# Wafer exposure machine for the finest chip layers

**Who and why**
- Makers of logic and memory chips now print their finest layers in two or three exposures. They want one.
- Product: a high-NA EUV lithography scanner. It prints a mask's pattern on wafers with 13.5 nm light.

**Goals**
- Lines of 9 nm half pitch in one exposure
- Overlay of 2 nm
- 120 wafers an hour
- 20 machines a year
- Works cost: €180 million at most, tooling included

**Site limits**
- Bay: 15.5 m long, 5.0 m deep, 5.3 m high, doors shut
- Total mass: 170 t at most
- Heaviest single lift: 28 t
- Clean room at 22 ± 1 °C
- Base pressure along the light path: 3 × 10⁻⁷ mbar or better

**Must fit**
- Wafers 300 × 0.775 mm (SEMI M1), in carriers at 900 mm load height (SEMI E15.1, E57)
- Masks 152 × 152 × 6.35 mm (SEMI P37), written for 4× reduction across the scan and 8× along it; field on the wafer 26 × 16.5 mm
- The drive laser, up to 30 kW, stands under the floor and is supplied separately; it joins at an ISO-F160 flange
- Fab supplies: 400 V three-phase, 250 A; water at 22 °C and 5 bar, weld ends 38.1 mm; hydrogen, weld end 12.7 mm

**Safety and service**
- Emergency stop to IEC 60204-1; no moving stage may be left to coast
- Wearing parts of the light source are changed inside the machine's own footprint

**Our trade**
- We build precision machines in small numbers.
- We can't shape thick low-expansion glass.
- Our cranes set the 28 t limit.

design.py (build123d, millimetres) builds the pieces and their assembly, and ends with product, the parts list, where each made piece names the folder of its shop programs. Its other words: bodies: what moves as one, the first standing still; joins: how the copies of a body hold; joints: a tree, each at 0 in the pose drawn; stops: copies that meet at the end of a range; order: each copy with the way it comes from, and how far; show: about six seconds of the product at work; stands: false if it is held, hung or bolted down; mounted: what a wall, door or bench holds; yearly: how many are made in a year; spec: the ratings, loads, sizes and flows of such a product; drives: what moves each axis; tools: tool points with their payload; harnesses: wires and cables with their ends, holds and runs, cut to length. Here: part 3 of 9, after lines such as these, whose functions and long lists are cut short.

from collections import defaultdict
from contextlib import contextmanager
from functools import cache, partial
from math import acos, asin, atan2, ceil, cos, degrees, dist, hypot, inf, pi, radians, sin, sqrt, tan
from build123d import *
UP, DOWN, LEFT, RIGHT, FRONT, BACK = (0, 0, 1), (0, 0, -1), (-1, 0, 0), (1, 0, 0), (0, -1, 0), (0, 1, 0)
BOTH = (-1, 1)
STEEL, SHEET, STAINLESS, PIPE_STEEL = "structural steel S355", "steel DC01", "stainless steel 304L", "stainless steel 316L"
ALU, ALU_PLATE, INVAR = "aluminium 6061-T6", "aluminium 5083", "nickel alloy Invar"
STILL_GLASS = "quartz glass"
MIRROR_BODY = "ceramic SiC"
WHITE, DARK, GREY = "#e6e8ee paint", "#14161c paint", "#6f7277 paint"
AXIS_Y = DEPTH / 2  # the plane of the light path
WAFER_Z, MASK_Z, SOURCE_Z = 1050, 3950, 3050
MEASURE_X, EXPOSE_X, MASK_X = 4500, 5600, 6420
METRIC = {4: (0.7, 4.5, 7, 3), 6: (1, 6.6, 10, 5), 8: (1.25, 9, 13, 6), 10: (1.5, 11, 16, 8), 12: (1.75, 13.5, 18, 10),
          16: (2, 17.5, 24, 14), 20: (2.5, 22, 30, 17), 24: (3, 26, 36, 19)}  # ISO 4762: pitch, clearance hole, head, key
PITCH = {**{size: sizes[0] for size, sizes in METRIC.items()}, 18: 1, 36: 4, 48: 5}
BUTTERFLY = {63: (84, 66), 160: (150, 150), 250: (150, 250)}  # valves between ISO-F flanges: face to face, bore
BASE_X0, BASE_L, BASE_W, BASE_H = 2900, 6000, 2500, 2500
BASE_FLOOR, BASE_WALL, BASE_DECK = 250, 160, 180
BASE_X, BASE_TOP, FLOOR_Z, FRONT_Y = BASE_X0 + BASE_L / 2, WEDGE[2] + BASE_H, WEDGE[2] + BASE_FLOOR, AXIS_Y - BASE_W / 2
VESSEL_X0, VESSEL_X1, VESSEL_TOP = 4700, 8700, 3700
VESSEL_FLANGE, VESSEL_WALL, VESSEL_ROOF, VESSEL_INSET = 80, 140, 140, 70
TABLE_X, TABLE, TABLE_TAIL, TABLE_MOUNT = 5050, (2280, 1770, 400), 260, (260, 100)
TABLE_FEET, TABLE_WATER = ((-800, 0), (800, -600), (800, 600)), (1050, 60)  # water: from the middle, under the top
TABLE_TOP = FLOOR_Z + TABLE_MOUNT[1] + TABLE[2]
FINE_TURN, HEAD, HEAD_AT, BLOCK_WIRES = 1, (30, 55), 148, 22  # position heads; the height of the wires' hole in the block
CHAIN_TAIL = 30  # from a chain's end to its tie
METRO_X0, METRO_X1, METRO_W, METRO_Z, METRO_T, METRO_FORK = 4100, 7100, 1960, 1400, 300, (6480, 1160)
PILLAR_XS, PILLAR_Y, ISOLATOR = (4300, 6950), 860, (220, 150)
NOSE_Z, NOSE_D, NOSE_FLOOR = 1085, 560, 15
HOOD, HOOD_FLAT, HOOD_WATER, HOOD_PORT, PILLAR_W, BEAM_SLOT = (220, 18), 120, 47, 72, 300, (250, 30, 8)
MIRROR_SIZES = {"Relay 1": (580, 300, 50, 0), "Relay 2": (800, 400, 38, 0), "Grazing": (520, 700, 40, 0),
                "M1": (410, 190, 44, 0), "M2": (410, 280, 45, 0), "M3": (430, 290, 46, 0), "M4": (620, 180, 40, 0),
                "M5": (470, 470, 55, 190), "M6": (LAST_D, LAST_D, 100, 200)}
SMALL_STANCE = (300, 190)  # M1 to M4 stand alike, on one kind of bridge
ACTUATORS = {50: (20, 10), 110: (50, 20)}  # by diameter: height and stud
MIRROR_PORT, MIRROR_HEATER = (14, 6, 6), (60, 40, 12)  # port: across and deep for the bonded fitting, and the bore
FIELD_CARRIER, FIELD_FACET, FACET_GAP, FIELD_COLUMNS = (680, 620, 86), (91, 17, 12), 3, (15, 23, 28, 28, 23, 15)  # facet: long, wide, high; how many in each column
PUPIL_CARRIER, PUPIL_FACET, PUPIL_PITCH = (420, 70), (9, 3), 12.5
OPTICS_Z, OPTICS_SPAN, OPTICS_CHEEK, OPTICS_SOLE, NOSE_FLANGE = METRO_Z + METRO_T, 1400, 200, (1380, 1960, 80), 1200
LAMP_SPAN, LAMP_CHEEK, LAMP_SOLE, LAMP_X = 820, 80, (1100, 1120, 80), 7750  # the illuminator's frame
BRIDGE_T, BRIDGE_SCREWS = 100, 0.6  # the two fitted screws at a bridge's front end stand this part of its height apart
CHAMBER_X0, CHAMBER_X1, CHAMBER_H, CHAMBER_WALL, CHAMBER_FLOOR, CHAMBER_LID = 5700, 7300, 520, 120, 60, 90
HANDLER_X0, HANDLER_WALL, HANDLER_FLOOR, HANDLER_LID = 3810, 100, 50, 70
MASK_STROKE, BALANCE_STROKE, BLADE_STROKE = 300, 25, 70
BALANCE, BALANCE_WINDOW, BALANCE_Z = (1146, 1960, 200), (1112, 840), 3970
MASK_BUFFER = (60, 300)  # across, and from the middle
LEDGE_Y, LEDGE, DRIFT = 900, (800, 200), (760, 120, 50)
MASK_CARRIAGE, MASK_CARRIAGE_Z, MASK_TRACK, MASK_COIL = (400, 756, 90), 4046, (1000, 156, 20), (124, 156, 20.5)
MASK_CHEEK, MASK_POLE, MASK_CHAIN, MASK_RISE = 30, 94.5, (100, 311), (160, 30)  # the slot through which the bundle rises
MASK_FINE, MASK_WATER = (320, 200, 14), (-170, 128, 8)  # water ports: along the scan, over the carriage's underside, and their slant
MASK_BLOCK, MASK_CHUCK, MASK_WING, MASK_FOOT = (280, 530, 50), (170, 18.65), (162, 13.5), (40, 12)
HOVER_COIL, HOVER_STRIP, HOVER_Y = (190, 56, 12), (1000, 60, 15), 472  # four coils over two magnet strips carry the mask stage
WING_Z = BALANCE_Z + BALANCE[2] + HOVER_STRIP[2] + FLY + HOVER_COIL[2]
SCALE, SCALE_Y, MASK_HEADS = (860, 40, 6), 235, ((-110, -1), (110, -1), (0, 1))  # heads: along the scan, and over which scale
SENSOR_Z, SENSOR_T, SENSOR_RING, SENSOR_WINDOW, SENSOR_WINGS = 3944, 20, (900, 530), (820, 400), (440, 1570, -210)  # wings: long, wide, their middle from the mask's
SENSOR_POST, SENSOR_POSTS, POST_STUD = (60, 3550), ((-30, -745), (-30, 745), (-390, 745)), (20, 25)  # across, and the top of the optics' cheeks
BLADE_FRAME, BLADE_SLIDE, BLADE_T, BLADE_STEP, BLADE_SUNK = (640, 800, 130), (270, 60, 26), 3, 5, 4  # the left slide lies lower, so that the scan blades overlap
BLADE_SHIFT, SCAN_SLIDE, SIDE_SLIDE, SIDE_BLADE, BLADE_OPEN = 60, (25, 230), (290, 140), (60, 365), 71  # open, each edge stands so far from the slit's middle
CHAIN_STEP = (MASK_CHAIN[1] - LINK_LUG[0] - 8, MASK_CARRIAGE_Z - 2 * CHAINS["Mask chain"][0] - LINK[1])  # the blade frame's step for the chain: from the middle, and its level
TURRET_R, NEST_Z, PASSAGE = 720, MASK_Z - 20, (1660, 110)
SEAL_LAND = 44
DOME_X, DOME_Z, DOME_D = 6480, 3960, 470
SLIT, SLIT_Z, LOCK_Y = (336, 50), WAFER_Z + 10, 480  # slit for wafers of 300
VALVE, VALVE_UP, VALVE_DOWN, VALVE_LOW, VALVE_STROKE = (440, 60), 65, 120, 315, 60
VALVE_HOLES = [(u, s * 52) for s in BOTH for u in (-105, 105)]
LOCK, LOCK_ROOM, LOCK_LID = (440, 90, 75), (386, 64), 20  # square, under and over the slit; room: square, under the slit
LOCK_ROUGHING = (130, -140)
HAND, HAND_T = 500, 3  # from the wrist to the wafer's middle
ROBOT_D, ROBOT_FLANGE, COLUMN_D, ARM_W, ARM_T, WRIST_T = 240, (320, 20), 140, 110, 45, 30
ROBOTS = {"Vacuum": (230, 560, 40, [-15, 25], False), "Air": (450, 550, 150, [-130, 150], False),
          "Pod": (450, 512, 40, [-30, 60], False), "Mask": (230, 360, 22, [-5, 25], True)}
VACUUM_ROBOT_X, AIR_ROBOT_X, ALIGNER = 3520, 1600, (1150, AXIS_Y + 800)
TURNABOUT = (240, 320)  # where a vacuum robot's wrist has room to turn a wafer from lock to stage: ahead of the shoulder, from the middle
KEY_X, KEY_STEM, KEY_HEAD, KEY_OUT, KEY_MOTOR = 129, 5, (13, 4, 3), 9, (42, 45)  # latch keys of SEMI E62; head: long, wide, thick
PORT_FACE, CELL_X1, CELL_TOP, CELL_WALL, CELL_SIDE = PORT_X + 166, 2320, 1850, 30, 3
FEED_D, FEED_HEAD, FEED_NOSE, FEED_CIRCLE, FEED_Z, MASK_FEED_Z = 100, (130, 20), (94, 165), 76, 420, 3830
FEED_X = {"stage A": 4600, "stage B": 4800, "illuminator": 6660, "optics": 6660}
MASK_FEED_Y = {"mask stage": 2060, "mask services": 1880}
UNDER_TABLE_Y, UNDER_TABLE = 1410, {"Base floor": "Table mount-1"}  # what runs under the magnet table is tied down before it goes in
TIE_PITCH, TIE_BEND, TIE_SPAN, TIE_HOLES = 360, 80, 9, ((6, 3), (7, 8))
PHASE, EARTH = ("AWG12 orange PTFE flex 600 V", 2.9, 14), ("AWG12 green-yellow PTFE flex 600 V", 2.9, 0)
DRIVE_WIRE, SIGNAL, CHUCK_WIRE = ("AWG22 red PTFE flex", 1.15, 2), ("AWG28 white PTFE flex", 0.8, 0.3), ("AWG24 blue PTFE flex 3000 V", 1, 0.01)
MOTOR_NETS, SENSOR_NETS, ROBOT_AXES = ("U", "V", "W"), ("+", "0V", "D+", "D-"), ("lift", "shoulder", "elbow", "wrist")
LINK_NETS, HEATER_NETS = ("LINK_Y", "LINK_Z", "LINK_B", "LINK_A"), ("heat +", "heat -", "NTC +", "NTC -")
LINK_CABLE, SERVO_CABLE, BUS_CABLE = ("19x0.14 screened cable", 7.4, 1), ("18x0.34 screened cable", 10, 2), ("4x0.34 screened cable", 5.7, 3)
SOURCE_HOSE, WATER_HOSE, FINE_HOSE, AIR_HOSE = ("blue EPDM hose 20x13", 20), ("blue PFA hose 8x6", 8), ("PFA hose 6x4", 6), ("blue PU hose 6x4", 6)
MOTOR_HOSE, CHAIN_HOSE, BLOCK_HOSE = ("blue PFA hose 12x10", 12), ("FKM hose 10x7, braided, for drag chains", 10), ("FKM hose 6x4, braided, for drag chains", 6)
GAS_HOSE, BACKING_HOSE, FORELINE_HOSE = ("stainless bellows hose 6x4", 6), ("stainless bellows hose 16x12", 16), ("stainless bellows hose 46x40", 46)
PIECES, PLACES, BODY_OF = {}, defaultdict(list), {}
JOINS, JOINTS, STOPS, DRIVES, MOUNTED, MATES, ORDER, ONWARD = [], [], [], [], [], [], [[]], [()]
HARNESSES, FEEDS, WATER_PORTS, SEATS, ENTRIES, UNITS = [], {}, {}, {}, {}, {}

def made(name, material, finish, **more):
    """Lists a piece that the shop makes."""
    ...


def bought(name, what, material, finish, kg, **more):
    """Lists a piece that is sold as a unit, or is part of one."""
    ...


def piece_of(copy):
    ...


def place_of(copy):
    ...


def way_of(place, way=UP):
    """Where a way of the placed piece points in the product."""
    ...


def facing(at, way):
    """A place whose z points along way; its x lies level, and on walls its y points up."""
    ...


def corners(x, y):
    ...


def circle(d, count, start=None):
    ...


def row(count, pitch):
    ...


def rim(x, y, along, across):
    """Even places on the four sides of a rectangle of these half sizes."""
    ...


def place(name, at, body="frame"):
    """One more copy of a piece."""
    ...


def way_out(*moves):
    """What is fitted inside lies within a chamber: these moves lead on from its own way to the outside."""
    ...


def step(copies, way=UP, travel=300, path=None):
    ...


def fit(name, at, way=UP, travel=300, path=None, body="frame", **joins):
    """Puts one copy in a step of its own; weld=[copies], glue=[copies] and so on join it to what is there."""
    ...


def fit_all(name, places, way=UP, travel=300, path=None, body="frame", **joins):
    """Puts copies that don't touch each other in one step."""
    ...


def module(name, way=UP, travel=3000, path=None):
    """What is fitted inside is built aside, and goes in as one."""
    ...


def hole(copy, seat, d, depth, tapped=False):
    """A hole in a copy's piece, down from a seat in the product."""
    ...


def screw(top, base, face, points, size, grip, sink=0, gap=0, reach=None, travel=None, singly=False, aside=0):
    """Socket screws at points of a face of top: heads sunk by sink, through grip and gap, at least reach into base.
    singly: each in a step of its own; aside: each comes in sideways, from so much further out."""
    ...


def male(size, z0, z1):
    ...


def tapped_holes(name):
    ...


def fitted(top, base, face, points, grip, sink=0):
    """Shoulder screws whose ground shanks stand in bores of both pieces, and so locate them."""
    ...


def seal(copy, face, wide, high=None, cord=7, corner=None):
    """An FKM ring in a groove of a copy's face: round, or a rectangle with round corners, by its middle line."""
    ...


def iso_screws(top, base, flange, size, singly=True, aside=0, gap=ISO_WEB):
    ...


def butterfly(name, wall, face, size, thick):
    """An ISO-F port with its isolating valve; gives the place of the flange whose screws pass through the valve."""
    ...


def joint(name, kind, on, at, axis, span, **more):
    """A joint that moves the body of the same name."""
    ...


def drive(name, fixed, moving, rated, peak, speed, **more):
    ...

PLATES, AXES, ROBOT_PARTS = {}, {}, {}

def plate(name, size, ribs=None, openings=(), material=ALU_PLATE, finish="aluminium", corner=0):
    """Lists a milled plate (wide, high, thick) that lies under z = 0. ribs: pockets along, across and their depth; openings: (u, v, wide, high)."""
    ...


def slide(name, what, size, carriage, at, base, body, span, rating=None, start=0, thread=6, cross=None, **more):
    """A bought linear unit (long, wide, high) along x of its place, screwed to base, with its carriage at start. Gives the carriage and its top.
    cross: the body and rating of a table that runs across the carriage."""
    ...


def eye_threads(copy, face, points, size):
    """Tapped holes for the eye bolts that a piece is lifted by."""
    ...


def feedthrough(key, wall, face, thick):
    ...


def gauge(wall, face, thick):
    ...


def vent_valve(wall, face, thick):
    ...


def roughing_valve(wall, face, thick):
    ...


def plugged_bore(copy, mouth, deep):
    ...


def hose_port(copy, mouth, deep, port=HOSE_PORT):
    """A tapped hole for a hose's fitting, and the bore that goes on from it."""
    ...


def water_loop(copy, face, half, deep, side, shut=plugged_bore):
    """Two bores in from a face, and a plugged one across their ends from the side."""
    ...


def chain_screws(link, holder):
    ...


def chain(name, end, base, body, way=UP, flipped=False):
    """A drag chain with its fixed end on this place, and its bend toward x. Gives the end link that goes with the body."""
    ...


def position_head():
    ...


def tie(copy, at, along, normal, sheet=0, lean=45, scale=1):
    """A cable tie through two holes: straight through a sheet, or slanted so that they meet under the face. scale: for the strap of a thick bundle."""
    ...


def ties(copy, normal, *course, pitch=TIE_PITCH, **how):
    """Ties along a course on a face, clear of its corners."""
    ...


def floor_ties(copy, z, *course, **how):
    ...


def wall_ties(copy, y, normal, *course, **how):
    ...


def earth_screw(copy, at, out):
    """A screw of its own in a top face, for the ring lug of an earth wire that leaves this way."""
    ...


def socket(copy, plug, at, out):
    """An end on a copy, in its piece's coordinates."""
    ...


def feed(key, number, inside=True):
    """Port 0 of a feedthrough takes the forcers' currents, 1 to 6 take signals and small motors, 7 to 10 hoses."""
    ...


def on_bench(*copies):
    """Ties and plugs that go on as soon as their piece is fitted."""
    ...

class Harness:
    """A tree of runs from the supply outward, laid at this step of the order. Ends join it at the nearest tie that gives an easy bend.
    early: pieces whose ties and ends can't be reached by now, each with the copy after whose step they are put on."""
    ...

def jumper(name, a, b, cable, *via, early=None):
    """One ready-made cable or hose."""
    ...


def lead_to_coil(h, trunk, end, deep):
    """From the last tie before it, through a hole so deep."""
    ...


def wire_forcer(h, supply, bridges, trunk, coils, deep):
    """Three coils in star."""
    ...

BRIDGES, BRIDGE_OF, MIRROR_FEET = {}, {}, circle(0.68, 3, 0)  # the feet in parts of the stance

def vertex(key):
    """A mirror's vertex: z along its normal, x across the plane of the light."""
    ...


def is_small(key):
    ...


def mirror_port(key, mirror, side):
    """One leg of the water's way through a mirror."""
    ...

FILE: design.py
def lay_mirror(key, base, seat, size):
    """Three two-axis actuators on a seat, and the mirror bonded to them."""
    wide, high = SMALL_STANCE if is_small(key) else MIRROR_SIZES[key][:2]
    tall, stud = ACTUATORS[size]
    thread = {"male": True, "d": stud, "pitch": METRIC[stud][0], "from": [0, 0, 0], "to": [0, 0, -1.2 * stud]}
    name = bought(f"Mirror actuator {size}", f"two-axis Lorentz actuator {size} with position sensor, M{stud} stud", "stainless steel 304", "stainless", size ** 2 * tall * 4e-6, threads=[thread])
    spots, back = [seat * Pos(u * wide, v * high) for u, v in MIRROR_FEET], seat * Pos(0, 0, tall)
    for spot in spots:
        hole(base, spot, stud, 1.5 * stud, tapped=True)
    SEATS[key] = seat, fit_all(name, spots, way_of(seat), 40), size
    with module(f"mirror {key}", way_of(seat), 300):
        mirror = fit(made(f"Mirror {key}", MIRROR_BODY, "chrome"), back, way_of(seat), glue=SEATS[key][1])
        what = "bonded heater pad 24 V 5 W with a thermistor that reads to 0.2 mK, with an M5 socket"  # in the dark it makes up for the light, so that the mirror's temperature stands still
        UNITS[key] = fit(bought("Mirror heater", what, "ceramic AlN", "white ceramic", 0.04), back * Pos(-(MIRROR_SIZES[key][0] + MIRROR_SIZES[key][3]) / 4, 0), way_of(seat, DOWN), 20, glue=[mirror])
    WATER_PORTS[key] = {s: mirror_port(key, mirror, s) for s in BOTH}


def heater_socket(key):
    return socket(UNITS[key], "M5 4", (-MIRROR_HEATER[0] / 2, 0, -MIRROR_HEATER[2] / 2), LEFT)


def mirror_hose(key, side, cheek, span, thick):
    """A hose's way from a mirror's port, along a long bridge, to the outside of the front cheek."""
    seat, port = SEATS[key][0], WATER_PORTS[key][side]
    _, v, w = (seat.inverse() * port[2] * Pos(0, 0, 60)).position
    way = [port]
    if span == OPTICS_SPAN:
        v, w = side * (BRIDGES[piece_of(BRIDGE_OF[key])][1] / 2 - 25), 14
        way.append(tie(BRIDGE_OF[key], (seat * Pos(130 - span / 2, v)).position, way_of(seat, RIGHT), way_of(seat)))
    hole(cheek, seat * facing((-span / 2 - thick, v, w), LEFT), 26, thick)
    return [*way, *[(seat * Pos(u - span / 2, v, w)).position for u in (-20, 15 - thick)]]


def cool_mirrors(h, supply, back, turns, cheek, span, thick):
    """1.8 l/min pass these mirrors in turn, from tees at the feedthrough; each with the side on which the water enters."""
    face = AXIS_Y - span / 2 - thick
    first, *ways, last = [mirror_hose(key, s * side, cheek, span, thick) for key, side in turns for s in (1, -1)]
    mouth = lambda way: Vector(way[-1].X, face, way[-1].Z)
    for source, way in ((supply, first), (back, last)):
        h.branch(mouth(way) - Vector(0, 40), *way[::-1], radius=25)
        h.cable(source, way[0], *FINE_HOSE)
    for (key, _), out, into in zip(turns, ways[::2], ways[1::2]):
        a, b = mouth(out), mouth(into)
        onward, count = (b - a).normalized(), int((b - a).length / TIE_PITCH)
        between = [tie(cheek, a + (b - a) * (k + 1) / (count + 1), onward, FRONT) for k in range(count)]
        jumper(f"Water from {key}", out[0], into[0], FINE_HOSE, *out[1:], a + onward * 35 - Vector(0, 25), *between, b - onward * 35 - Vector(0, 25), *into[:0:-1], early=h.early)


def wire_mirror(h, source, key, cheek, span, thick):
    """The leads of actuators and heater go along the bridge, and out through the front cheek."""
    seat, actuators, size = SEATS[key]
    local = lambda u, v, w=8: (seat * Pos(u, v, w)).position
    hole(cheek, seat * facing((-span / 2 - thick, 0, 14), LEFT), 20, thick)
    grip = tie(BRIDGE_OF[key], local(50 - span / 2, 0, 0), way_of(seat, RIGHT), way_of(seat))
    h.early |= dict.fromkeys([BRIDGE_OF[key], *actuators], actuators[0]) | {UNITS[key]: UNITS[key]}
    h.branch(local(-span / 2 - thick - 45, 0, 14), local(10 - span / 2, 0, 14), grip, radius=10)
    for k, actuator in enumerate(actuators):
        end = socket(actuator, "M5 4", (-size / 2, 0, 8), LEFT)
        h.run(grip, *[local(u, 170) for u in (-150, 150) if key == "M6" and not k], (end[2] * Pos(0, 0, 45)).position, end)
        h.wires(source, end, f"{key} {k + 1}", SENSOR_NETS, SIGNAL)
    h.run(grip, heater_socket(key))
    h.wires(source, heater_socket(key), key, HEATER_NETS, SIGNAL)


def lay_mirror_module(key, span, high, way):
    """A mirror on the bridge that spans the frame's cheeks. With its three screws out, it slides from between them this way, and the others stay."""
    if key in MIRROR_SIZES:
        size = 110 if MIRROR_SIZES[key][0] > 700 else 50
        seat = vertex(key) * Pos(0, 0, -MIRROR_SIZES[key][2] - ACTUATORS[size][0])
    else:
        seat = vertex(key) * Pos(0, 0, -(FIELD_CARRIER[2] + FIELD_FACET[2] if key == "Field" else PUPIL_CARRIER[1] + PUPIL_FACET[1]))
    name = "Mirror bridge" if is_small(key) else "Bridge M6" if key == "M6" else f"Illuminator bridge {high}"
    BRIDGES[name] = (span, high, 260 * (key == "M6"))
    with module(f"{key} module", Vector(way).normalized(), 1400):
        bridge = BRIDGE_OF[key] = fit(made(name, INVAR if span == OPTICS_SPAN else STAINLESS, "stainless"), seat)
        if key == "Field":
            carrier = fit(made("Field facet mirror", ALU, "chrome"), seat, way_of(seat))
            screw(carrier, bridge, seat * Pos(0, 0, FIELD_CARRIER[2]), corners(300, 230), 12, 25, sink=FIELD_CARRIER[2] - 25)
            water_loop(carrier, seat * facing((-FIELD_CARRIER[0] / 2, 0, 45), LEFT), 130, 560, FIELD_CARRIER[1] / 2)
        elif key == "Pupil":
            carrier = fit(made("Pupil facet mirror", ALU, "chrome"), seat, way_of(seat))
            screw(carrier, bridge, seat * Pos(0, 0, PUPIL_CARRIER[1]), [(185, -130), (185, 130), (-195, 0)], 12, 25, sink=PUPIL_CARRIER[1] - 25)
            water_loop(carrier, seat * facing((-PUPIL_CARRIER[0] / 2, 0, 45), LEFT), 80, 320, PUPIL_CARRIER[0] / 2)
        else:
            lay_mirror(key, bridge, seat, size)
    return bridge, seat


def lay_optics_frame(kind, sole, origin, span, thick, mirrors):
    """Both cheeks on the sole; then one mirror module after another, located by two fitted screws in front and one behind."""
    material, cheeks = INVAR if span == OPTICS_SPAN else STAINLESS, {}
    for s in (1, -1):
        cheeks[s] = fit(made(f"{kind} cheek", material, "stainless"), facing((origin[0], AXIS_Y + s * (span + thick) / 2, origin[1]), FRONT), (0, s, 0))
        fitted(sole, cheeks[s], facing((origin[0], AXIS_Y + s * (span + thick) / 2, origin[1] - 80), DOWN), [(u, 0) for u in row(2, 840)], 40, sink=40)
    for key, high, way in mirrors:
        bridge, seat = lay_mirror_module(key, span, high, way)
        for s, count in ((-1, 2), (1, 1)):
            end = seat * facing((s * (span / 2 + thick), 0, -BRIDGE_T / 2), (s, 0, 0))
            fitted(cheeks[s], bridge, end, [(u, 0) for u in row(count, BRIDGE_SCREWS * high)], 40, sink=thick - 40)


def lay_illuminator():
    top = Pos(LAMP_X, AXIS_Y, FLOOR_Z + LAMP_SOLE[2])
    with module("illuminator", travel=2400):
        sole = fit(plate("Illuminator sole", LAMP_SOLE, None, [(0, 0, 700, 560)], STAINLESS, "stainless", 30), top)
        lay_optics_frame("Illuminator", sole, (LAMP_X, top.position.Z), LAMP_SPAN, LAMP_CHEEK,
                         (("Field", 520, UP), ("Pupil", 320, UP), ("Relay 1", 320, (-1, 0, 1.5)), ("Relay 2", 520, RIGHT), ("Grazing", 520, LEFT)))
    fitted(sole, "Base floor-1", top, [(-420, -530), (420, -530), (0, 530)], 40, sink=LAMP_SOLE[2] - 40)
    cheek, face, x = "Illuminator cheek-2", AXIS_Y - LAMP_SPAN / 2 - LAMP_CHEEK, FEED_X["illuminator"]
    carriers = ("Field facet mirror-1", "Pupil facet mirror-1")
    with Harness("Illuminator", on_bench(cheek, *carriers)) as h:
        h.run(*floor_ties("Base floor-1", FLOOR_Z, (x, UNDER_TABLE_Y), (x, UNDER_TABLE_Y + TIE_BEND), (7100, UNDER_TABLE_Y + TIE_BEND)), *wall_ties(cheek, face, FRONT, (7330, 650), (7330, 1150), (6880, 1850), (6880, 2750)))
        for port, key in enumerate(("Relay 2", "Grazing", "Relay 1"), 1):
            wire_mirror(h, feed("illuminator", port), key, cheek, LAMP_SPAN, LAMP_CHEEK)
        h.branch(*wall_ties(cheek, face, FRONT, (7520, 1380), (8100, 1960)))
        field, pupil = (sorted(WATER_PORTS[copy], key=lambda end: end[2].position.Z) for copy in carriers)
        outside = lambda end, out: Vector(end[2].position.X, face - out, end[2].position.Z)
        for end in field + pupil:
            hole(cheek, facing(outside(end, 0), FRONT), 30, LAMP_CHEEK)
        for port, end in ((9, field[0]), (10, pupil[0])):
            h.branch(outside(end, 30) - Vector(0, 0, 20), outside(end, -20), end, radius=20)
            h.cable(feed("illuminator", port), end, *FINE_HOSE)
        cool_mirrors(h, feed("illuminator", 9), feed("illuminator", 10), (("Relay 2", 1), ("Grazing", 1), ("Relay 1", 1)), cheek, LAMP_SPAN, LAMP_CHEEK)
    jumper("Facet water link", field[1], pupil[1], FINE_HOSE, outside(field[1], -20), outside(field[1], 30) + Vector(20, 0, 0),
           *wall_ties(cheek, face, FRONT, (7350, 3150), (7560, 3150), (8110, 2560)), outside(pupil[1], 30) + Vector(-14, 0, 14), outside(pupil[1], -20), early=h.early)


def hood_bore(foot, side):
    """Two water bores, along x of these places, meet behind the hood's slit."""
    return foot * Rot(0, 0, -90 + 45 * side) * Pos(0, side * HOOD_WATER)


def lay_projection():
    top, foot = Pos(EXPOSE_X, AXIS_Y, OPTICS_Z + OPTICS_SOLE[2]), Pos(EXPOSE_X, AXIS_Y, NOSE_Z)
    with module("projection optics", travel=2600):
        sole = fit(plate("Optics sole", OPTICS_SOLE, None, [], INVAR, "stainless", 30), top)
        hole(sole, top, NOSE_FLANGE - 130, OPTICS_SOLE[2])
        lay_optics_frame("Optics", sole, (EXPOSE_X, top.position.Z), OPTICS_SPAN, OPTICS_CHEEK,
                         (("M6", 840, LEFT), *[(key, 170, way) for key, way in (("M4", UP), ("M3", LEFT), ("M2", UP), ("M1", RIGHT))]))
        with module("optics nose", DOWN, 300):
            nose = fit(made("Optics nose", INVAR, "stainless"), foot)
            lay_mirror("M5", nose, foot * Pos(0, 0, NOSE_FLOOR), 50)
            fit("Grating plate", foot, DOWN, 50, glue=[nose])
            with module("cooling hood", DOWN, 50):
                hood = fit(made("Cooling hood", ALU, "aluminium"), foot)
                WATER_PORTS[hood] = [hose_port(hood, hood_bore(foot, s) * Pos(HOOD_PORT, 0), HOOD[1] / 2) for s in BOTH]
                for s in BOTH:
                    plugged_bore(hood, hood_bore(foot, s) * facing((HOOD[0] / 2, 0, -HOOD[1] / 2), RIGHT), HOOD[0] / 2 + HOOD_WATER + 3 + 4 * s)
            screw(hood, nose, facing((EXPOSE_X, AXIS_Y, NOSE_Z - HOOD[1]), DOWN), [(0, 108), (-108, -22), (108, -22)], 6, HOOD[1] - 6, sink=6, reach=8)
        fitted(nose, sole, facing((EXPOSE_X, AXIS_Y, OPTICS_Z - 30), DOWN), circle(NOSE_FLANGE - 40, 3, 90), 30)
    fitted(sole, "Metrology frame-1", top, [(-560, 942), (560, 942), (0, -942)], 40, sink=OPTICS_SOLE[2] - 40)
    wire_projection(nose, hood, foot)


def wire_projection(nose, hood, foot):
    """Up a pillar and under the metrology frame; from there through it to the upper mirrors, and on to the nose."""
    frame, cheek, face, lane = "Metrology frame-1", "Optics cheek-2", AXIS_Y - OPTICS_SPAN / 2 - OPTICS_CHEEK, AXIS_Y - 800
    polar = lambda r, angle, z: (foot * Rot(0, 0, angle) * Pos(r, 0, z)).position
    with Harness("Projection optics", on_bench(hood, "Mirror M5-1")) as h:
        under = ties(frame, DOWN, (6560, lane, METRO_Z), (EXPOSE_X, lane, METRO_Z), (EXPOSE_X, lane + 130, METRO_Z))
        h.run(*ties("Isolator pillar-3", LEFT, *[(PILLAR_XS[1] - PILLAR_W / 2, AXIS_Y - 940, z) for z in (800, 1100)]), *under)
        riser = wall_ties(cheek, face, FRONT, (6180, 1900), (6180, 2500), (6050, 2900), (5850, 3250))
        hole(frame, Pos(6400, face - 30, OPTICS_Z), 40, METRO_T)
        h.run(under[0], Vector(6400, face - 30, METRO_Z - 15), Vector(6400, face - 30, OPTICS_Z + 110), Vector(6180, face - 6, OPTICS_Z + 130), *riser)
        for port, key in enumerate(("M1", "M2", "M3", "M4", "M6"), 1):
            wire_mirror(h, feed("optics", port), key, cheek, OPTICS_SPAN, OPTICS_CHEEK)
        cool_mirrors(h, feed("optics", 8), feed("optics", 9), (("M6", 1), ("M3", 1), ("M1", 1), ("M2", 1), ("M4", 1)), cheek, OPTICS_SPAN, OPTICS_CHEEK)
        level, outside = NOSE_FLOOR + 12, NOSE_D / 2 + 30
        hole(nose, facing(polar(outside, -90, level), FRONT), 10, 58)
        h.early |= {unit: unit for unit in (*SEATS["M5"][1], UNITS["M5"])}
        for k, (actuator, turns) in enumerate(zip(SEATS["M5"][1], ((-45, 0), (-135, 180, 120), (-120,)))):
            end = socket(actuator, "M5 4", Vector(25, 0, 8).rotate(Axis.Z, turns[-1]), Vector(RIGHT).rotate(Axis.Z, turns[-1]))
            h.run(under[-1], polar(outside + 60, -90, level), *[polar(235, angle, level - 7 * (angle != -90)) for angle in (-90, *turns)], end)
            h.wires(feed("optics", 6), end, f"M5 {k + 1}", SENSOR_NETS, SIGNAL)
        h.run(under[-1], polar(outside + 60, -90, level), *[polar(235, angle, level) for angle in (-90, -120, -150, -172)], heater_socket("M5"))
        h.wires(feed("optics", 6), heater_socket("M5"), "M5", HEATER_NETS, SIGNAL)
        for port, end, turns in zip((8, 9), WATER_PORTS["M5"].values(), ((), (-120, -150, 180, 150))):
            hole(nose, end[2] * Pos(0, 0, 100), 20, 84)
            h.run(under[-1], *[polar(outside + 35, angle, 55) for angle in turns], (end[2] * Pos(0, 0, 110)).position, end)
            h.cable(feed("optics", port), end, *FINE_HOSE)
        for port, turn in ((7, -94), (10, -86)):  # hydrogen leaves by the slit, and keeps the resist's gases out
            mouth = facing(polar(outside, turn, 90), Vector(RIGHT).rotate(Axis.Z, turn))
            h.cable(feed("optics", port), hose_port(nose, mouth, 58), *GAS_HOSE)
        for port, s in zip((8, 9), BOTH):  # the hood's hoses pass under M5, clear of the grating
            turned_to, end = hood_bore(foot, s), WATER_PORTS[hood][s > 0]
            at = lambda r: (turned_to * Pos(r, 0, level + 2)).position
            hole(nose, end[2] * Pos(2, 0, NOSE_FLOOR), 20, NOSE_FLOOR)
            hole(nose, turned_to * facing((outside, 0, level + 2), RIGHT), 12, 64)
            h.run(under[-1], at(outside + 40), at(240), at(HOOD_PORT + 32), end)
            h.cable(feed("optics", port), end, *FINE_HOSE)


def chamber_size(x0, x1):
    return (x1 - x0, BASE_W)


def lay_lid(name, chamber, x0, x1, thick, wall):
    top, (long, wide) = Pos((x0 + x1) / 2, AXIS_Y, VESSEL_TOP + CHAMBER_H), chamber_size(x0, x1)
    seal(chamber, top, long - 2 * wall + SEAL_LAND, wide - 2 * wall + SEAL_LAND, 10)
    lid = fit(plate(name, (long, wide, thick), (3, 5, thick // 3), [], STAINLESS, "stainless", 40), top * Pos(0, 0, thick))
    screw(lid, chamber, top * Pos(0, 0, thick), rim(long / 2 - 35, wide / 2 - 35, 1, 1), 20, thick)  # they seat the seal; the air's pressure holds the lid
    eye_threads(lid, top * Pos(0, 0, thick), corners(long / 2 - 120, wide / 2 - 120), 24)


def lay_mask_scales(chamber):
    """The mask's scales stand on the projection optics, on posts that pass the vessel's roof and the chamber's floor without touching."""
    d, level = SENSOR_POST
    posts, top = [], Pos(MASK_X, AXIS_Y, SENSOR_Z + SENSOR_T)
    for u, v in SENSOR_POSTS:
        at = Pos(MASK_X + u, AXIS_Y + v)
        hole("Vessel roof-1", at * Pos(0, 0, VESSEL_TOP), d + 20, VESSEL_ROOF)
        hole(chamber, at * Pos(0, 0, VESSEL_TOP + CHAMBER_FLOOR), d + 20, CHAMBER_FLOOR)
        hole(f"Optics cheek-{1 + (v < 0)}", at * Pos(0, 0, level), POST_STUD[0], POST_STUD[1] + 5, tapped=True)
        posts.append(fit(made("Sensor post", INVAR, "stainless", threads=male(POST_STUD[0], -4, -POST_STUD[1])), at * Pos(0, 0, level), travel=700))
    PIECES["Optics cheek"]["threads"] = tapped_holes("Optics cheek")
    frame = fit(made("Sensor frame", INVAR, "stainless"), top)
    for stilt, point in zip(posts, SENSOR_POSTS):
        screw(frame, stilt, top, [point], 12, SENSOR_T - 12, sink=12)
    fit_all(made("Mask scale", STILL_GLASS, "#c8b98a ceramic"), [top * Pos(0, s * SCALE_Y) for s in BOTH], glue=[frame])

def bore_mask_carriage(carriage):
    """The water goes down one cheek and along it, across, and back in the other. Its ports look inward, out of the buffers' way."""
    at, (long, wide, thick), (x, level, slant) = place_of(carriage), MASK_CARRIAGE, MASK_WATER
    top, middle = WING_Z + MASK_WING[1] - MASK_CARRIAGE_Z, (wide - MASK_CHEEK) / 2
    WATER_PORTS[carriage] = [hose_port(carriage, at * facing((x, s * (wide / 2 - MASK_CHEEK - 0.6), level), (0, -s, 0)) * Rot(-slant, 0, 0), MASK_CHEEK / 2 - 2) for s in BOTH]
    for s in BOTH:
        plugged_bore(carriage, at * facing((-long / 2, s * middle, thick / 2), LEFT), long - 14)
        plugged_bore(carriage, at * Pos(x, s * (middle - 1), top), top - thick / 2 + 2)
    plugged_bore(carriage, at * facing((long / 2 - 18, -wide / 2, thick / 2 + 1), FRONT), wide - MASK_CHEEK / 2 + 3)


def lay_mask_module():
    floor = VESSEL_TOP + CHAMBER_FLOOR
    foot = Pos((CHAMBER_X0 + CHAMBER_X1) / 2, AXIS_Y, VESSEL_TOP)
    seal("Vessel roof-1", foot, *[side - 2 * CHAMBER_WALL + SEAL_LAND for side in chamber_size(CHAMBER_X0, CHAMBER_X1)], 10)
    chamber = fit(made("Mask chamber", STAINLESS, "stainless"), foot)
    screw(chamber, "Vessel roof-1", Pos(MASK_X, AXIS_Y, floor), [(u, s * 1070) for s in BOTH for u in row(2, 1040)], 24, CHAMBER_FLOOR)
    for key, y in MASK_FEED_Y.items():
        feedthrough(key, chamber, facing((CHAMBER_X1, y, MASK_FEED_Z), RIGHT), CHAMBER_WALL)
    top = Pos(MASK_X + BLADE_SHIFT, AXIS_Y, floor + BLADE_FRAME[2])
    frame = fit(made("Blade frame", ALU, "aluminium"), top)
    for s, level in zip(BOTH, (top.position.Z, CHAIN_STEP[1])):
        screw(frame, chamber, Pos(MASK_X + BLADE_SHIFT, AXIS_Y, level), [(280 * s, 360 * s)], 12, 25, sink=level - floor - 25)
    with way_out((-30, 0, 0), (0, 0, CHAMBER_H)):
        link = chain("Mask chain", Pos(MASK_X + MASK_CHAIN[0], AXIS_Y + MASK_CHAIN[1], CHAIN_STEP[1]), frame, "mask scan")
    # A scan blade follows the field's edge right across the slit at the mask's speed; the side blades set the field's width
    scans, sides = ("Scan blade", 2 * BLADE_STROKE, -BLADE_STROKE), ("Side blade", BLADE_STROKE, SIDE_SLIDE[1] - SIDE_BLADE[0] - BLADE_OPEN)
    for name, turn, spot, (blade, stroke, start) in (("blade left", 0, (-SCAN_SLIDE[0], -SCAN_SLIDE[1], -BLADE_SUNK), scans), ("blade right", 180, SCAN_SLIDE, scans),
                                                     ("blade front", 90, (SIDE_SLIDE[0], -SIDE_SLIDE[1]), sides), ("blade rear", 270, SIDE_SLIDE, sides)):
        at = Pos(MASK_X, AXIS_Y, floor + BLADE_FRAME[2]) * Pos(*spot) * Rot(0, 0, turn)
        car, seat = slide("Blade slide", "vacuum linear motor slide 90 N, 5 m/s, with scale, stroke 160", BLADE_SLIDE, 80, at, frame, name, [0, stroke], (90, 270, 5000), start)
        screw(fit(made(blade, "molybdenum", "stainless"), seat * Rot(0, 0, 180 * (turn == 270)), body=name), car, seat * Pos(0, 0, BLADE_T), [(-25, 0), (25, 0)], 4, BLADE_T)
    lay_mask_scales(chamber)
    carriages = []
    for s in BOTH:
        at = Pos(MASK_X, AXIS_Y + s * LEDGE_Y, BALANCE_Z - DRIFT[2])
        carriages.append(slide("Drift slide", "vacuum linear motor slide 400 N on crossed rollers, 20 kN", DRIFT, 620, at, chamber, "mask balance",
                               [-BALANCE_STROKE, BALANCE_STROKE], (400, 900, 300) if s < 0 else None, thread=10)[0])
    at, level = Pos(MASK_X, AXIS_Y, BALANCE_Z + BALANCE[2]), MASK_CARRIAGE_Z + MASK_CARRIAGE[2] / 2
    mass = fit(plate("Mask balance mass", BALANCE, None, [(0, 0, *BALANCE_WINDOW)], "stainless steel 430", "stainless", 30), at, body="mask balance")
    for car in carriages:
        screw(mass, car, place_of(car) * Pos(0, 0, DRIFT[2] + BALANCE[2]), [(-250, 0), (250, 0)], 12, 30, sink=BALANCE[2] - 30, reach=15)
    fit_all(bought("Hover strip", "Halbach magnet strip 1000 x 60 x 15, NdFeB, one pole along its length", "magnet NdFeB", "nickel", 6.8), [at * Pos(0, s * HOVER_Y) for s in BOTH],
            body="mask balance", glue=[mass])
    tracks = [fit(bought("Mask magnet track", "magnet track 1000 x 156, NdFeB, pole pitch 94.5", "magnet NdFeB", "nickel", 23.4),
                  facing((MASK_X, AXIS_Y + s * BALANCE_WINDOW[1] / 2, level), (0, -s, 0)), body="mask balance", glue=[mass]) for s in BOTH]
    what = "crush cartridge 60 x 56 of vented aluminium honeycomb, 14 kN over 44 mm"  # if the amplifier fails, a pair takes the stage's 1200 J at 29 g, beside the balance mass's flanks
    buffers = [fit_all(bought("Mask buffer", what, "aluminium", "aluminium", 0.03), [facing((MASK_X + s * BALANCE_WINDOW[0] / 2, AXIS_Y + v, level), (-s, 0, 0)) for v in row(2, 2 * MASK_BUFFER[1])],
                       body="mask balance", glue=[mass])[0] for s in BOTH]
    joint("mask scan", "slide", "mask balance", (MASK_X, AXIS_Y, level), RIGHT, [-MASK_STROKE, MASK_STROKE])
    with module("mask stage", travel=400):
        carriage = fit(made("Mask carriage", ALU, "aluminium"), Pos(MASK_X, AXIS_Y, MASK_CARRIAGE_Z), body="mask scan")
        bore_mask_carriage(carriage)
        coils = fit_all(made("Mask coil", "copper winding", "copper"), [facing((MASK_X + u, AXIS_Y + s * MASK_CARRIAGE[1] / 2, level), (0, s, 0)) for s in BOTH for u in row(3, MASK_COIL[0] + 2)],
                        DOWN, body="mask scan", glue=[carriage])
        # Each of these lifts 310 N at 2 A; the stage weighs 900 N. Their differences hold pitch and roll, and the side coils hold y and yaw
        fit_all(made("Hover coil", "copper winding", "copper"), [Pos(MASK_X + u, AXIS_Y + s * HOVER_Y, WING_Z - HOVER_COIL[2]) for s in BOTH for u in row(2, HOVER_COIL[0] + 10)],
                DOWN, body="mask scan", glue=[carriage])
        fine = "mask fine x"
        car, seat = slide("Mask fine slide", "two-axis voice coil actuator stage on flexures, 400 N across the scan and 1000 N along it, strokes 2", MASK_FINE, 260,
                          Pos(MASK_X, AXIS_Y, MASK_CARRIAGE_Z) * Rot(0, 0, 90) * Rot(180, 0, 0), carriage, "mask fine", [-1, 1], (400, 1200, 50), cross=(fine, (1000, 2400, 50)))
        block = fit(made("Mask block", "ceramic SiC", "#c9cacf ceramic"), seat, DOWN, body=fine, glue=[car])
        fit(made("Mask chuck", "ceramic AlN", "#2c2d31 ceramic"), seat * Pos(0, 0, MASK_BLOCK[2]), DOWN, body=fine, glue=[block])
        eyes = [facing((MASK_X + u, AXIS_Y + s * SCALE_Y, seat.position.Z - MASK_BLOCK[2]), DOWN) for u, s in MASK_HEADS]
        for eye in eyes:
            hole(block, eye, HEAD[0] + 0.2, MASK_BLOCK[2])
        UNITS["mask heads"] = fit_all(position_head(), eyes, DOWN, 80, body=fine, glue=[block])
    with way_out((-MASK_CARRIAGE[0], 0, 0), (0, 0, CHAMBER_H)):
        chain_screws(link, carriage)
    drive("mask scan", tracks[0], coils[0], 5000, 12000, 5000)
    STOPS.extend({"joint": "mask scan", "at": s * MASK_STROKE, "between": [carriage, buffer]} for s, buffer in zip(BOTH, buffers))
    wire_mask_stage(chamber, frame, carriage, coils)
    face = facing((DOME_X, FRONT_Y, DOME_Z), FRONT)
    hole(chamber, face, DOME_D - 130, CHAMBER_WALL)
    seal(chamber, face, DOME_D - 90)
    screw(fit(made("Service dome", STAINLESS, "stainless"), face, FRONT), chamber, face * Pos(0, 0, 25), circle(DOME_D - 36, 4), 12, 25)


def wire_mask_stage(chamber, frame, carriage, coils):
    """Over the floor to the chain, up through the carriage, and round its top."""
    floor, lane, top = VESSEL_TOP + CHAMBER_FLOOR, AXIS_Y + MASK_CHAIN[1], MASK_CARRIAGE_Z + MASK_CARRIAGE[2]
    end_x, left = MASK_X + MASK_CHAIN[0] - CHAIN_TAIL, MASK_X - MASK_CARRIAGE[0] / 2 + 30
    fixed = [*floor_ties(chamber, floor, (6900, AXIS_Y), (6900, lane + 190), (6600, lane + 190), lean=20), Vector(6370, lane + 115, floor + 72), tie(frame, (end_x, lane, CHAIN_STEP[1]), RIGHT, UP, lean=15)]
    moving = tie(carriage, (end_x, lane, MASK_CARRIAGE_Z), RIGHT, DOWN, lean=20)
    ring = floor_ties(carriage, top, (end_x - MASK_RISE[0], lane), (left, lane), (left, 2 * AXIS_Y - lane), (2 * MASK_X - left, 2 * AXIS_Y - lane), (2 * MASK_X - left, lane - TIE_BEND), pitch=230, lean=15)
    with way_out((0, 0, CHAMBER_H)):
        earth = earth_screw(carriage, Vector(left + 24, AXIS_Y - 160, top), BACK)
    with Harness("Mask stage", on_bench(carriage, chamber, frame, coils[0], "Hover coil-1", "Mask chuck-1", "Mask fine slide bed-1", UNITS["mask heads"][0])) as h:
        h.run(*fixed)
        h.run(fixed[-1], moving, chain="Mask chain")
        h.flow[h.key(moving)] = Vector(LEFT)
        h.run(moving, *ring)
        for forcer in range(2):
            ends = [socket(coil, "solder", (0, MASK_COIL[1] / 2 - 18, 0), DOWN) for coil in coils[3 * forcer:3 * forcer + 3]]
            for end in ends:
                hole(carriage, end[2] * Rot(180, 0, 0), 12, MASK_CHEEK)
            wire_forcer(h, feed("mask stage", 0), (forcer + 1, forcer + 3), ring, ends, MASK_CHEEK + 14)  # two windings in each coil, each on a bridge of its own
        for k, s in enumerate((-1, -1, 1, 1), 1):
            end, outside = socket(f"Hover coil-{k}", "solder", (0, -s * HOVER_COIL[1] / 2, 4), (0, -s, 0)), HOVER_Y - (HOVER_COIL[1] + MASK_CARRIAGE[1]) / 2
            hole(carriage, end[2] * facing((0, 0, outside), DOWN), 10, MASK_CHEEK)
            lead_to_coil(h, ring, end, outside + MASK_CHEEK + 16)
            h.wires(feed("mask stage", 3), end, f"hover {k}", "+-", DRIVE_WIRE)
        h.branch(earth[2].position + Vector(0, 32, 4), earth, radius=18)
        h.wires(feed("mask stage", 0), earth, "", ["PE"], EARTH)
        for key, end in zip(MASK_FEED_Y, WATER_PORTS[carriage]):
            loop = [Vector(left + u, AXIS_Y + v, top + 36) for u, v in ((65, 10), (130, 80), (50, 220))] * (end[2].position.Y > AXIS_Y)
            h.run(ring[2 if loop else 3], *loop, end)
            h.cable(feed(key, 8), end, *CHAIN_HOSE)
        drop = Vector(left, AXIS_Y + 110, top)
        hole(carriage, Pos(drop), 12, MASK_CARRIAGE[2])
        grip = tie(carriage, (left, AXIS_Y + 70, MASK_CARRIAGE_Z), FRONT, DOWN)
        h.run(ring[1], drop + Vector(0, 0, 8), drop - Vector(0, 0, MASK_CARRIAGE[2] + 4), grip)
        for port, end in ((1, socket("Mask fine slide bed-1", "solder", (0, -MASK_FINE[1] / 2, 4), FRONT)), (2, socket("Mask chuck-1", "solder", (-40, -MASK_CHUCK[0] / 2, 6), FRONT))):
            h.run(grip, *[Vector(left, AXIS_Y - 10, MASK_Z + 30)] * (port - 1), end)
            for circuit in (("fine", ("x", "y", "common"), DRIVE_WIRE), ("fine", SENSOR_NETS, SIGNAL)) if port == 1 else [("chuck", "+-", CHUCK_WIRE)]:
                h.wires(feed("mask stage", port), end, *circuit)
        front, rear = (tie(carriage, (left, AXIS_Y + s * 170, MASK_CARRIAGE_Z), (0, s, 0), DOWN) for s in BOTH)
        h.run(grip, front, far := tie(carriage, (MASK_X, AXIS_Y - 195, MASK_CARRIAGE_Z), RIGHT, DOWN))
        h.run(ring[1], drop + Vector(0, 3, 8), drop + Vector(0, 3, -MASK_CARRIAGE[2] - 4), rear)
        for k, (start, head) in enumerate(zip((front, far, rear), UNITS["mask heads"]), 1):
            h.run(start, end := socket(head, "solder", (-HEAD[0] / 2, 0, 2 - HEAD[1]), LEFT))
            h.wires(feed("mask stage", 1), end, f"head {k}", SENSOR_NETS, SIGNAL)


def wire_mask_services():
    chamber, frame, floor, wall = "Mask chamber-1", "Blade frame-1", VESSEL_TOP + CHAMBER_FLOOR, CHAMBER_X1 - CHAMBER_WALL
    y, sill, port = MASK_FEED_Y["mask services"], NEST_Z - PASSAGE[1] / 2, partial(feed, "mask services")
    with Harness("Masking blades", on_bench(frame)) as h:
        h.run(tie(chamber, (6950, y, floor), LEFT, UP), Vector(6830, y, floor + 10), Vector(6830, y, floor + 140), Vector(6775, y, floor + 140),
              *floor_ties(frame, floor + BLADE_FRAME[2], (6775, y + 40), (6775, AXIS_Y + 200), pitch=250))
        long, wide, top = *BLADE_SLIDE[:2], floor + BLADE_FRAME[2]
        h.branch(Vector(6772, AXIS_Y, top + 3), inner := tie(frame, (MASK_X + 225, AXIS_Y, top), LEFT, UP), radius=5)  # between the side slides
        for n, label, at, out in ((1, "left", (long / 2, 0, 8), RIGHT), (2, "right", (-long / 2, 0, 6), LEFT), (3, "front", (-60, -wide / 2, 6), FRONT), (4, "rear", (60, wide / 2, 6), BACK)):
            end = socket(f"Blade slide bed-{n}", "lead", at, out)
            corner = Vector(MASK_X + 190 if n < 3 else 6772, end[2].position.Y, end[2].position.Z)
            h.run(inner, Vector(corner.X, AXIS_Y, corner.Z), corner, end) if n < 3 else h.branch(corner, end, radius=5)
            h.servo(port((n + 1) // 2), end, f"blade {label}")
    with Harness("Balance slides") as h:
        for n, s in enumerate(BOTH, 1):
            trunk, end = floor_ties(chamber, floor, (wall - 190, y + s * 110), (wall - 190, AXIS_Y + s * (LEDGE_Y - 150)), lean=20), socket(f"Drift slide bed-{n}", "lead", (DRIFT[0] / 2, -s * 40, 12), RIGHT)
            h.run(port(3), *trunk, *[Vector(wall - 190, end[2].position.Y, z) for z in (floor + 3, end[2].position.Z)], end)
            h.servo(port(3), end, f"balance {n}")
    with Harness("Turret", on_bench(chamber)) as h:
        lane = AXIS_Y - 480
        over = [Vector(x, lane, z) for x, z in ((5830, floor + 4), (5830, sill + 6), (5590, sill + 6), (5590, floor - 6))]
        h.run(*floor_ties(chamber, floor, (6880, lane), (5900, lane)), *over, tie("Handler chamber-1", (5520, lane, VESSEL_TOP + HANDLER_FLOOR), LEFT, UP))
        h.servo(port(6), socket("Turret case-1", "push-pull 19", (0, -110, 60), FRONT), "turret", ("lift", "turn"))


def arm_angles(arm, wrist, heading, elbow):
    """Headings of upper arm, forearm and hand, for a wrist that stands at (x, y) from the shoulder."""
    toward, spread = degrees(atan2(wrist[1], wrist[0])), elbow * degrees(acos(hypot(*wrist) / 2 / arm))
    return toward + spread, toward - spread, heading


POSES = {}


def reach(name, x, y, heading, axes=ROBOT_AXES[1:]):
    """Joint values at which a robot holds its load at (x, y), once its wrist has passed over the shoulder."""
    arm, at, elbow, drawn = POSES[name]
    wanted = arm_angles(arm, (x - HAND * cos(radians(heading)) - at[0], y - HAND * sin(radians(heading)) - at[1]), heading, -elbow)
    turns = [0, *(a - b for a, b in zip(wanted, drawn))]
    return {f"{name} {axis}": round((b - a + 180) % 360 - 180, 1) for axis, a, b in zip(axes, turns, turns[1:])}


def lay_robot(kind, name, at, base, wrist, heading, elbow, hand, path=None):
    """A bought four-axis robot with its flange at the point given, and the made end effector on it."""
    arm, tall, out, lift, hung = ROBOTS[kind]
    angles = arm_angles(arm, wrist, heading, elbow)
    POSES[name] = (arm, at, elbow, angles)
    top = Pos(at) * Pos(0, 0, (ROBOT_FLANGE[1] + 10 if hung else tall) + out)
    upper = top * Rot(0, 0, angles[0])
    fore = Pos((upper * Pos(arm, 0, ARM_T)).position) * Rot(0, 0, angles[1])
    end = Pos((fore * Pos(arm, 0, ARM_T)).position) * Rot(0, 0, angles[2])
    family = "Vacuum" if kind in ("Vacuum", "Mask") else "Air"  # two sizes of arm, each with two cases
    unit = f"{'vacuum' if family == 'Vacuum' else 'clean-room'} SCARA robot, four servo motors, arms {arm}"
    bodies, parts = ["frame", *(f"{name} {axis}" for axis in ROBOT_AXES)], []
    for part, kg, where, body in zip(("case", "column", "upper arm", "forearm", "wrist"), (tall / 18, 5, arm / 70, arm / 90, 0.6), (Pos(at), top, upper, fore, end), bodies):
        own = kind if part == "case" else family
        ROBOT_PARTS[f"{own} robot {part}"] = (own, part)
        parts.append(place(bought(f"{own} robot {part}", unit, "aluminium and steel", "aluminium" if "vacuum" in unit else WHITE, kg), where, body))
    step(parts, UP, 500, path)
    with way_out(*(path or [])[1:]):
        screw(parts[0], base, Pos(at) * Pos(0, 0, ROBOT_FLANGE[1]), [(0, s * (ROBOT_FLANGE[0] / 2 - 18)) for s in BOTH] if path else circle(ROBOT_FLANGE[0] - 36, 3, angles[0] + 60), 10, ROBOT_FLANGE[1])
    seat = end * Pos(0, 0, WRIST_T)
    with way_out(*(path or [])[1:]):
        blade = fit(made(hand, "ceramic Al2O3", "white ceramic"), seat, travel=100, body=bodies[4])
        screw(blade, parts[4], seat * Pos(0, 0, HAND_T), [(-25, 0), (25, 0)], 4, HAND_T, travel=100)
    with Harness(f"Hand of {name}") as h:  # two fired electrodes sense the load on the hand
        ends = socket(parts[4], "lead", (ARM_W / 2 - 10, 0, WRIST_T - 8), RIGHT), socket(blade, "solder", (90, 0, -0.5), LEFT)
        h.run(*ends)
        h.wires(*ends, "presence", "+-", SIGNAL)
    for k, (where, span, rating) in enumerate(((top, lift, (600, 1200, 300)), (upper, [-180, 180], (40, 100, 180)), (fore, [-170, 170], (20, 50, 240)), (end, [-180, 180], (6, 15, 360)))):
        joint(bodies[k + 1], "hinge" if k else "slide", bodies[k], where.position, UP, span)
        drive(bodies[k + 1], parts[k], parts[k + 1], *rating, brake=not k)


def lay_slit_valve(name, face):
    """The valve on a face whose z points out of the slit."""
    unit, at = "slit valve 50 x 336 with air cylinder, pilot valve and fieldbus, four M8 a face", face * Rot(90, 0, 0) * Rot(0, 180, 0)
    pair = step([place(bought("Slit valve", unit, "aluminium", "aluminium", 9.2), at), place(bought("Slit valve gate", unit, "aluminium", "aluminium", 1.65), at, name)], way_of(face), 80)
    joint(name, "slide", "frame", (face * Pos(0, 0, VALVE[1] / 2)).position, DOWN, [0, VALVE_STROKE])
    drive(name, *pair, 600, 750, 60)
    return pair[0]


def lay_lock(name, piece, wall, face, thick, way_in):
    """A load lock between two slit valves, bolted to the left face of a wall. Its turbo pump runs on behind a shut valve while it is vented and roughed."""
    at = Pos(face.position) * Pos(-VALVE[1] - LOCK[0] / 2, 0)
    ring = lambda copy, on: seal(copy, on, SLIT[0] + 60, 122, 3.5, 12)
    ring(wall, face)
    with module(name, LEFT, 200):
        lock = fit(made(piece, ALU, "aluminium"), at)
        for side, way in (("outer", LEFT), ("inner", RIGHT)):
            mouth = at * facing(Vector(way) * LOCK[0] / 2, way)
            ring(lock, mouth)
            valve = lay_slit_valve(f"{name} {side} gate", mouth)
            with way_out((0, 0, 200)):
                screw(lock, valve, at * facing(Vector(way) * LOCK_ROOM[0] / 2, -Vector(way)), VALVE_HOLES, 8, (LOCK[0] - LOCK_ROOM[0]) / 2, reach=8)
        flange = butterfly(f"{name} pump valve", lock, at * facing((0, 0, -LOCK[1]), DOWN) * Rot(0, 0, 90), 63, LOCK[1] - LOCK_ROOM[1])
        iso_screws(fit(bought("Turbo pump 63", "turbomolecular pump ISO-F63, 70 l/s, 24 V 110 W", "stainless steel and aluminium", "stainless", 3.8), flange, DOWN), lock, flange, 63,
                   gap=BUTTERFLY[63][0])
        under = [at * facing((s * 110, 155, -LOCK[1]), DOWN) for s in BOTH]
        gauge(lock, under[0], LOCK[1] - LOCK_ROOM[1])
        vent_valve(lock, under[1], LOCK[1] - LOCK_ROOM[1])
        roughing_valve(lock, at * facing((*LOCK_ROUGHING, -LOCK[1]), DOWN), LOCK[1] - LOCK_ROOM[1])
        top = at * Pos(0, 0, LOCK[2])
        seal(lock, top, LOCK_ROOM[0] + 18, LOCK_ROOM[0] + 18, 3.5, 20)
        lid = fit(plate("Lock lid", (LOCK[0], LOCK[0], LOCK_LID), None, [], ALU, corner=10), top * Pos(0, 0, LOCK_LID))
        screw(lid, lock, top * Pos(0, 0, LOCK_LID), corners(208, 208), 6, LOCK_LID)
    with way_out(*way_in):
        screw(wall, valve, facing(face.position + Vector(thick, 0, 0), RIGHT), VALVE_HOLES, 8, HANDLER_WALL, sink=thick - HANDLER_WALL, reach=8)


def lay_vacuum_robots():
    for name, s in (("load", -1), ("unload", 1)):
        lay_lock(f"{name} lock", "Wafer lock", "Lock bulkhead-1", facing((BASE_X0, AXIS_Y + s * LOCK_Y, SLIT_Z), LEFT), BASE_WALL, [(0, 0, 400), (2200, 0, 0), (0, 0, 1300)])
        lay_robot("Vacuum", f"{name} robot", (VACUUM_ROBOT_X, AXIS_Y + s * LOCK_Y, FLOOR_Z), "Base floor-1", (-150, 0), 0, -s, "Wafer hand",
                  [(0, 0, 20), (200, 0, 0), (0, 0, 800), (1600, 0, 0), (0, 0, 1500)])
        JOINTS[-1]["after"] = reach(f"{name} robot", VACUUM_ROBOT_X + TURNABOUT[0] + HAND, AXIS_Y + s * TURNABOUT[1], 0, ("shoulder", "elbow"))
    x, lane, face = FEED_X["stage A"] - 30, VACUUM_ROBOT_X + 300, AXIS_Y - TABLE[1] / 2
    with Harness("Vacuum robots", UNDER_TABLE) as h:
        h.run(*floor_ties("Base floor-1", FLOOR_Z, (x, UNDER_TABLE_Y), (x, AXIS_Y - 400), (lane, AXIS_Y - 400), (lane, AXIS_Y + 330)))
        for n, name in ((1, "load"), (2, "unload")):
            h.servo(feed("stage A", 4 + n), socket(f"Vacuum robot case-{n}", "push-pull 19", (ROBOT_D / 2, 0, 70), RIGHT), name, ROBOT_AXES)
    for port, end in zip((7, 10), WATER_PORTS["Magnet table-1"]):
        s = 1 if port == 10 else -1
        course = wall_ties("Magnet table-1", face, FRONT, (FEED_X["stage A"] + s * 300, TABLE_TOP - 260), (TABLE_X + s * (TABLE_WATER[0] - 120), TABLE_TOP - 260))
        jumper(f"Magnet table water {port}", feed("stage A", port), end, WATER_HOSE, *course, early=on_bench("Magnet table-1"))


def lay_latch_key(name, leaf, seat, supply, *via):
    """It turns behind a slot of a carrier's door or a pod's shell, which unlocks that and holds it on the opener."""
    unit, stud = "quarter-turn rotary actuator 1.7 N m with T key, M20 stud, 24 V 5 W", {"male": True, "d": 20, "pitch": PITCH[20], "from": [0, 0, 0], "to": [0, 0, -12]}
    hole(leaf, seat, 20, 15, tapped=True)
    hole(leaf, seat, 14, CELL_WALL)
    pair = step([place(bought("Key actuator", unit, "aluminium and steel", "black anodised", 0.25, threads=[stud]), seat, BODY_OF[leaf]),
                 place(bought("Latch key", unit, "stainless steel 304", "stainless", 0.01), seat, name)], way_of(seat), CELL_WALL + KEY_OUT + 5)
    joint(name, "hinge", BODY_OF[leaf], seat.position, way_of(seat), [0, 90])
    drive(name, *pair, 1.7, 2.5, 180)
    jumper(name.capitalize(), supply, socket(pair[0], "M8 4", (0, -KEY_MOTOR[0] / 2, 32), FRONT), BUS_CABLE, *via)
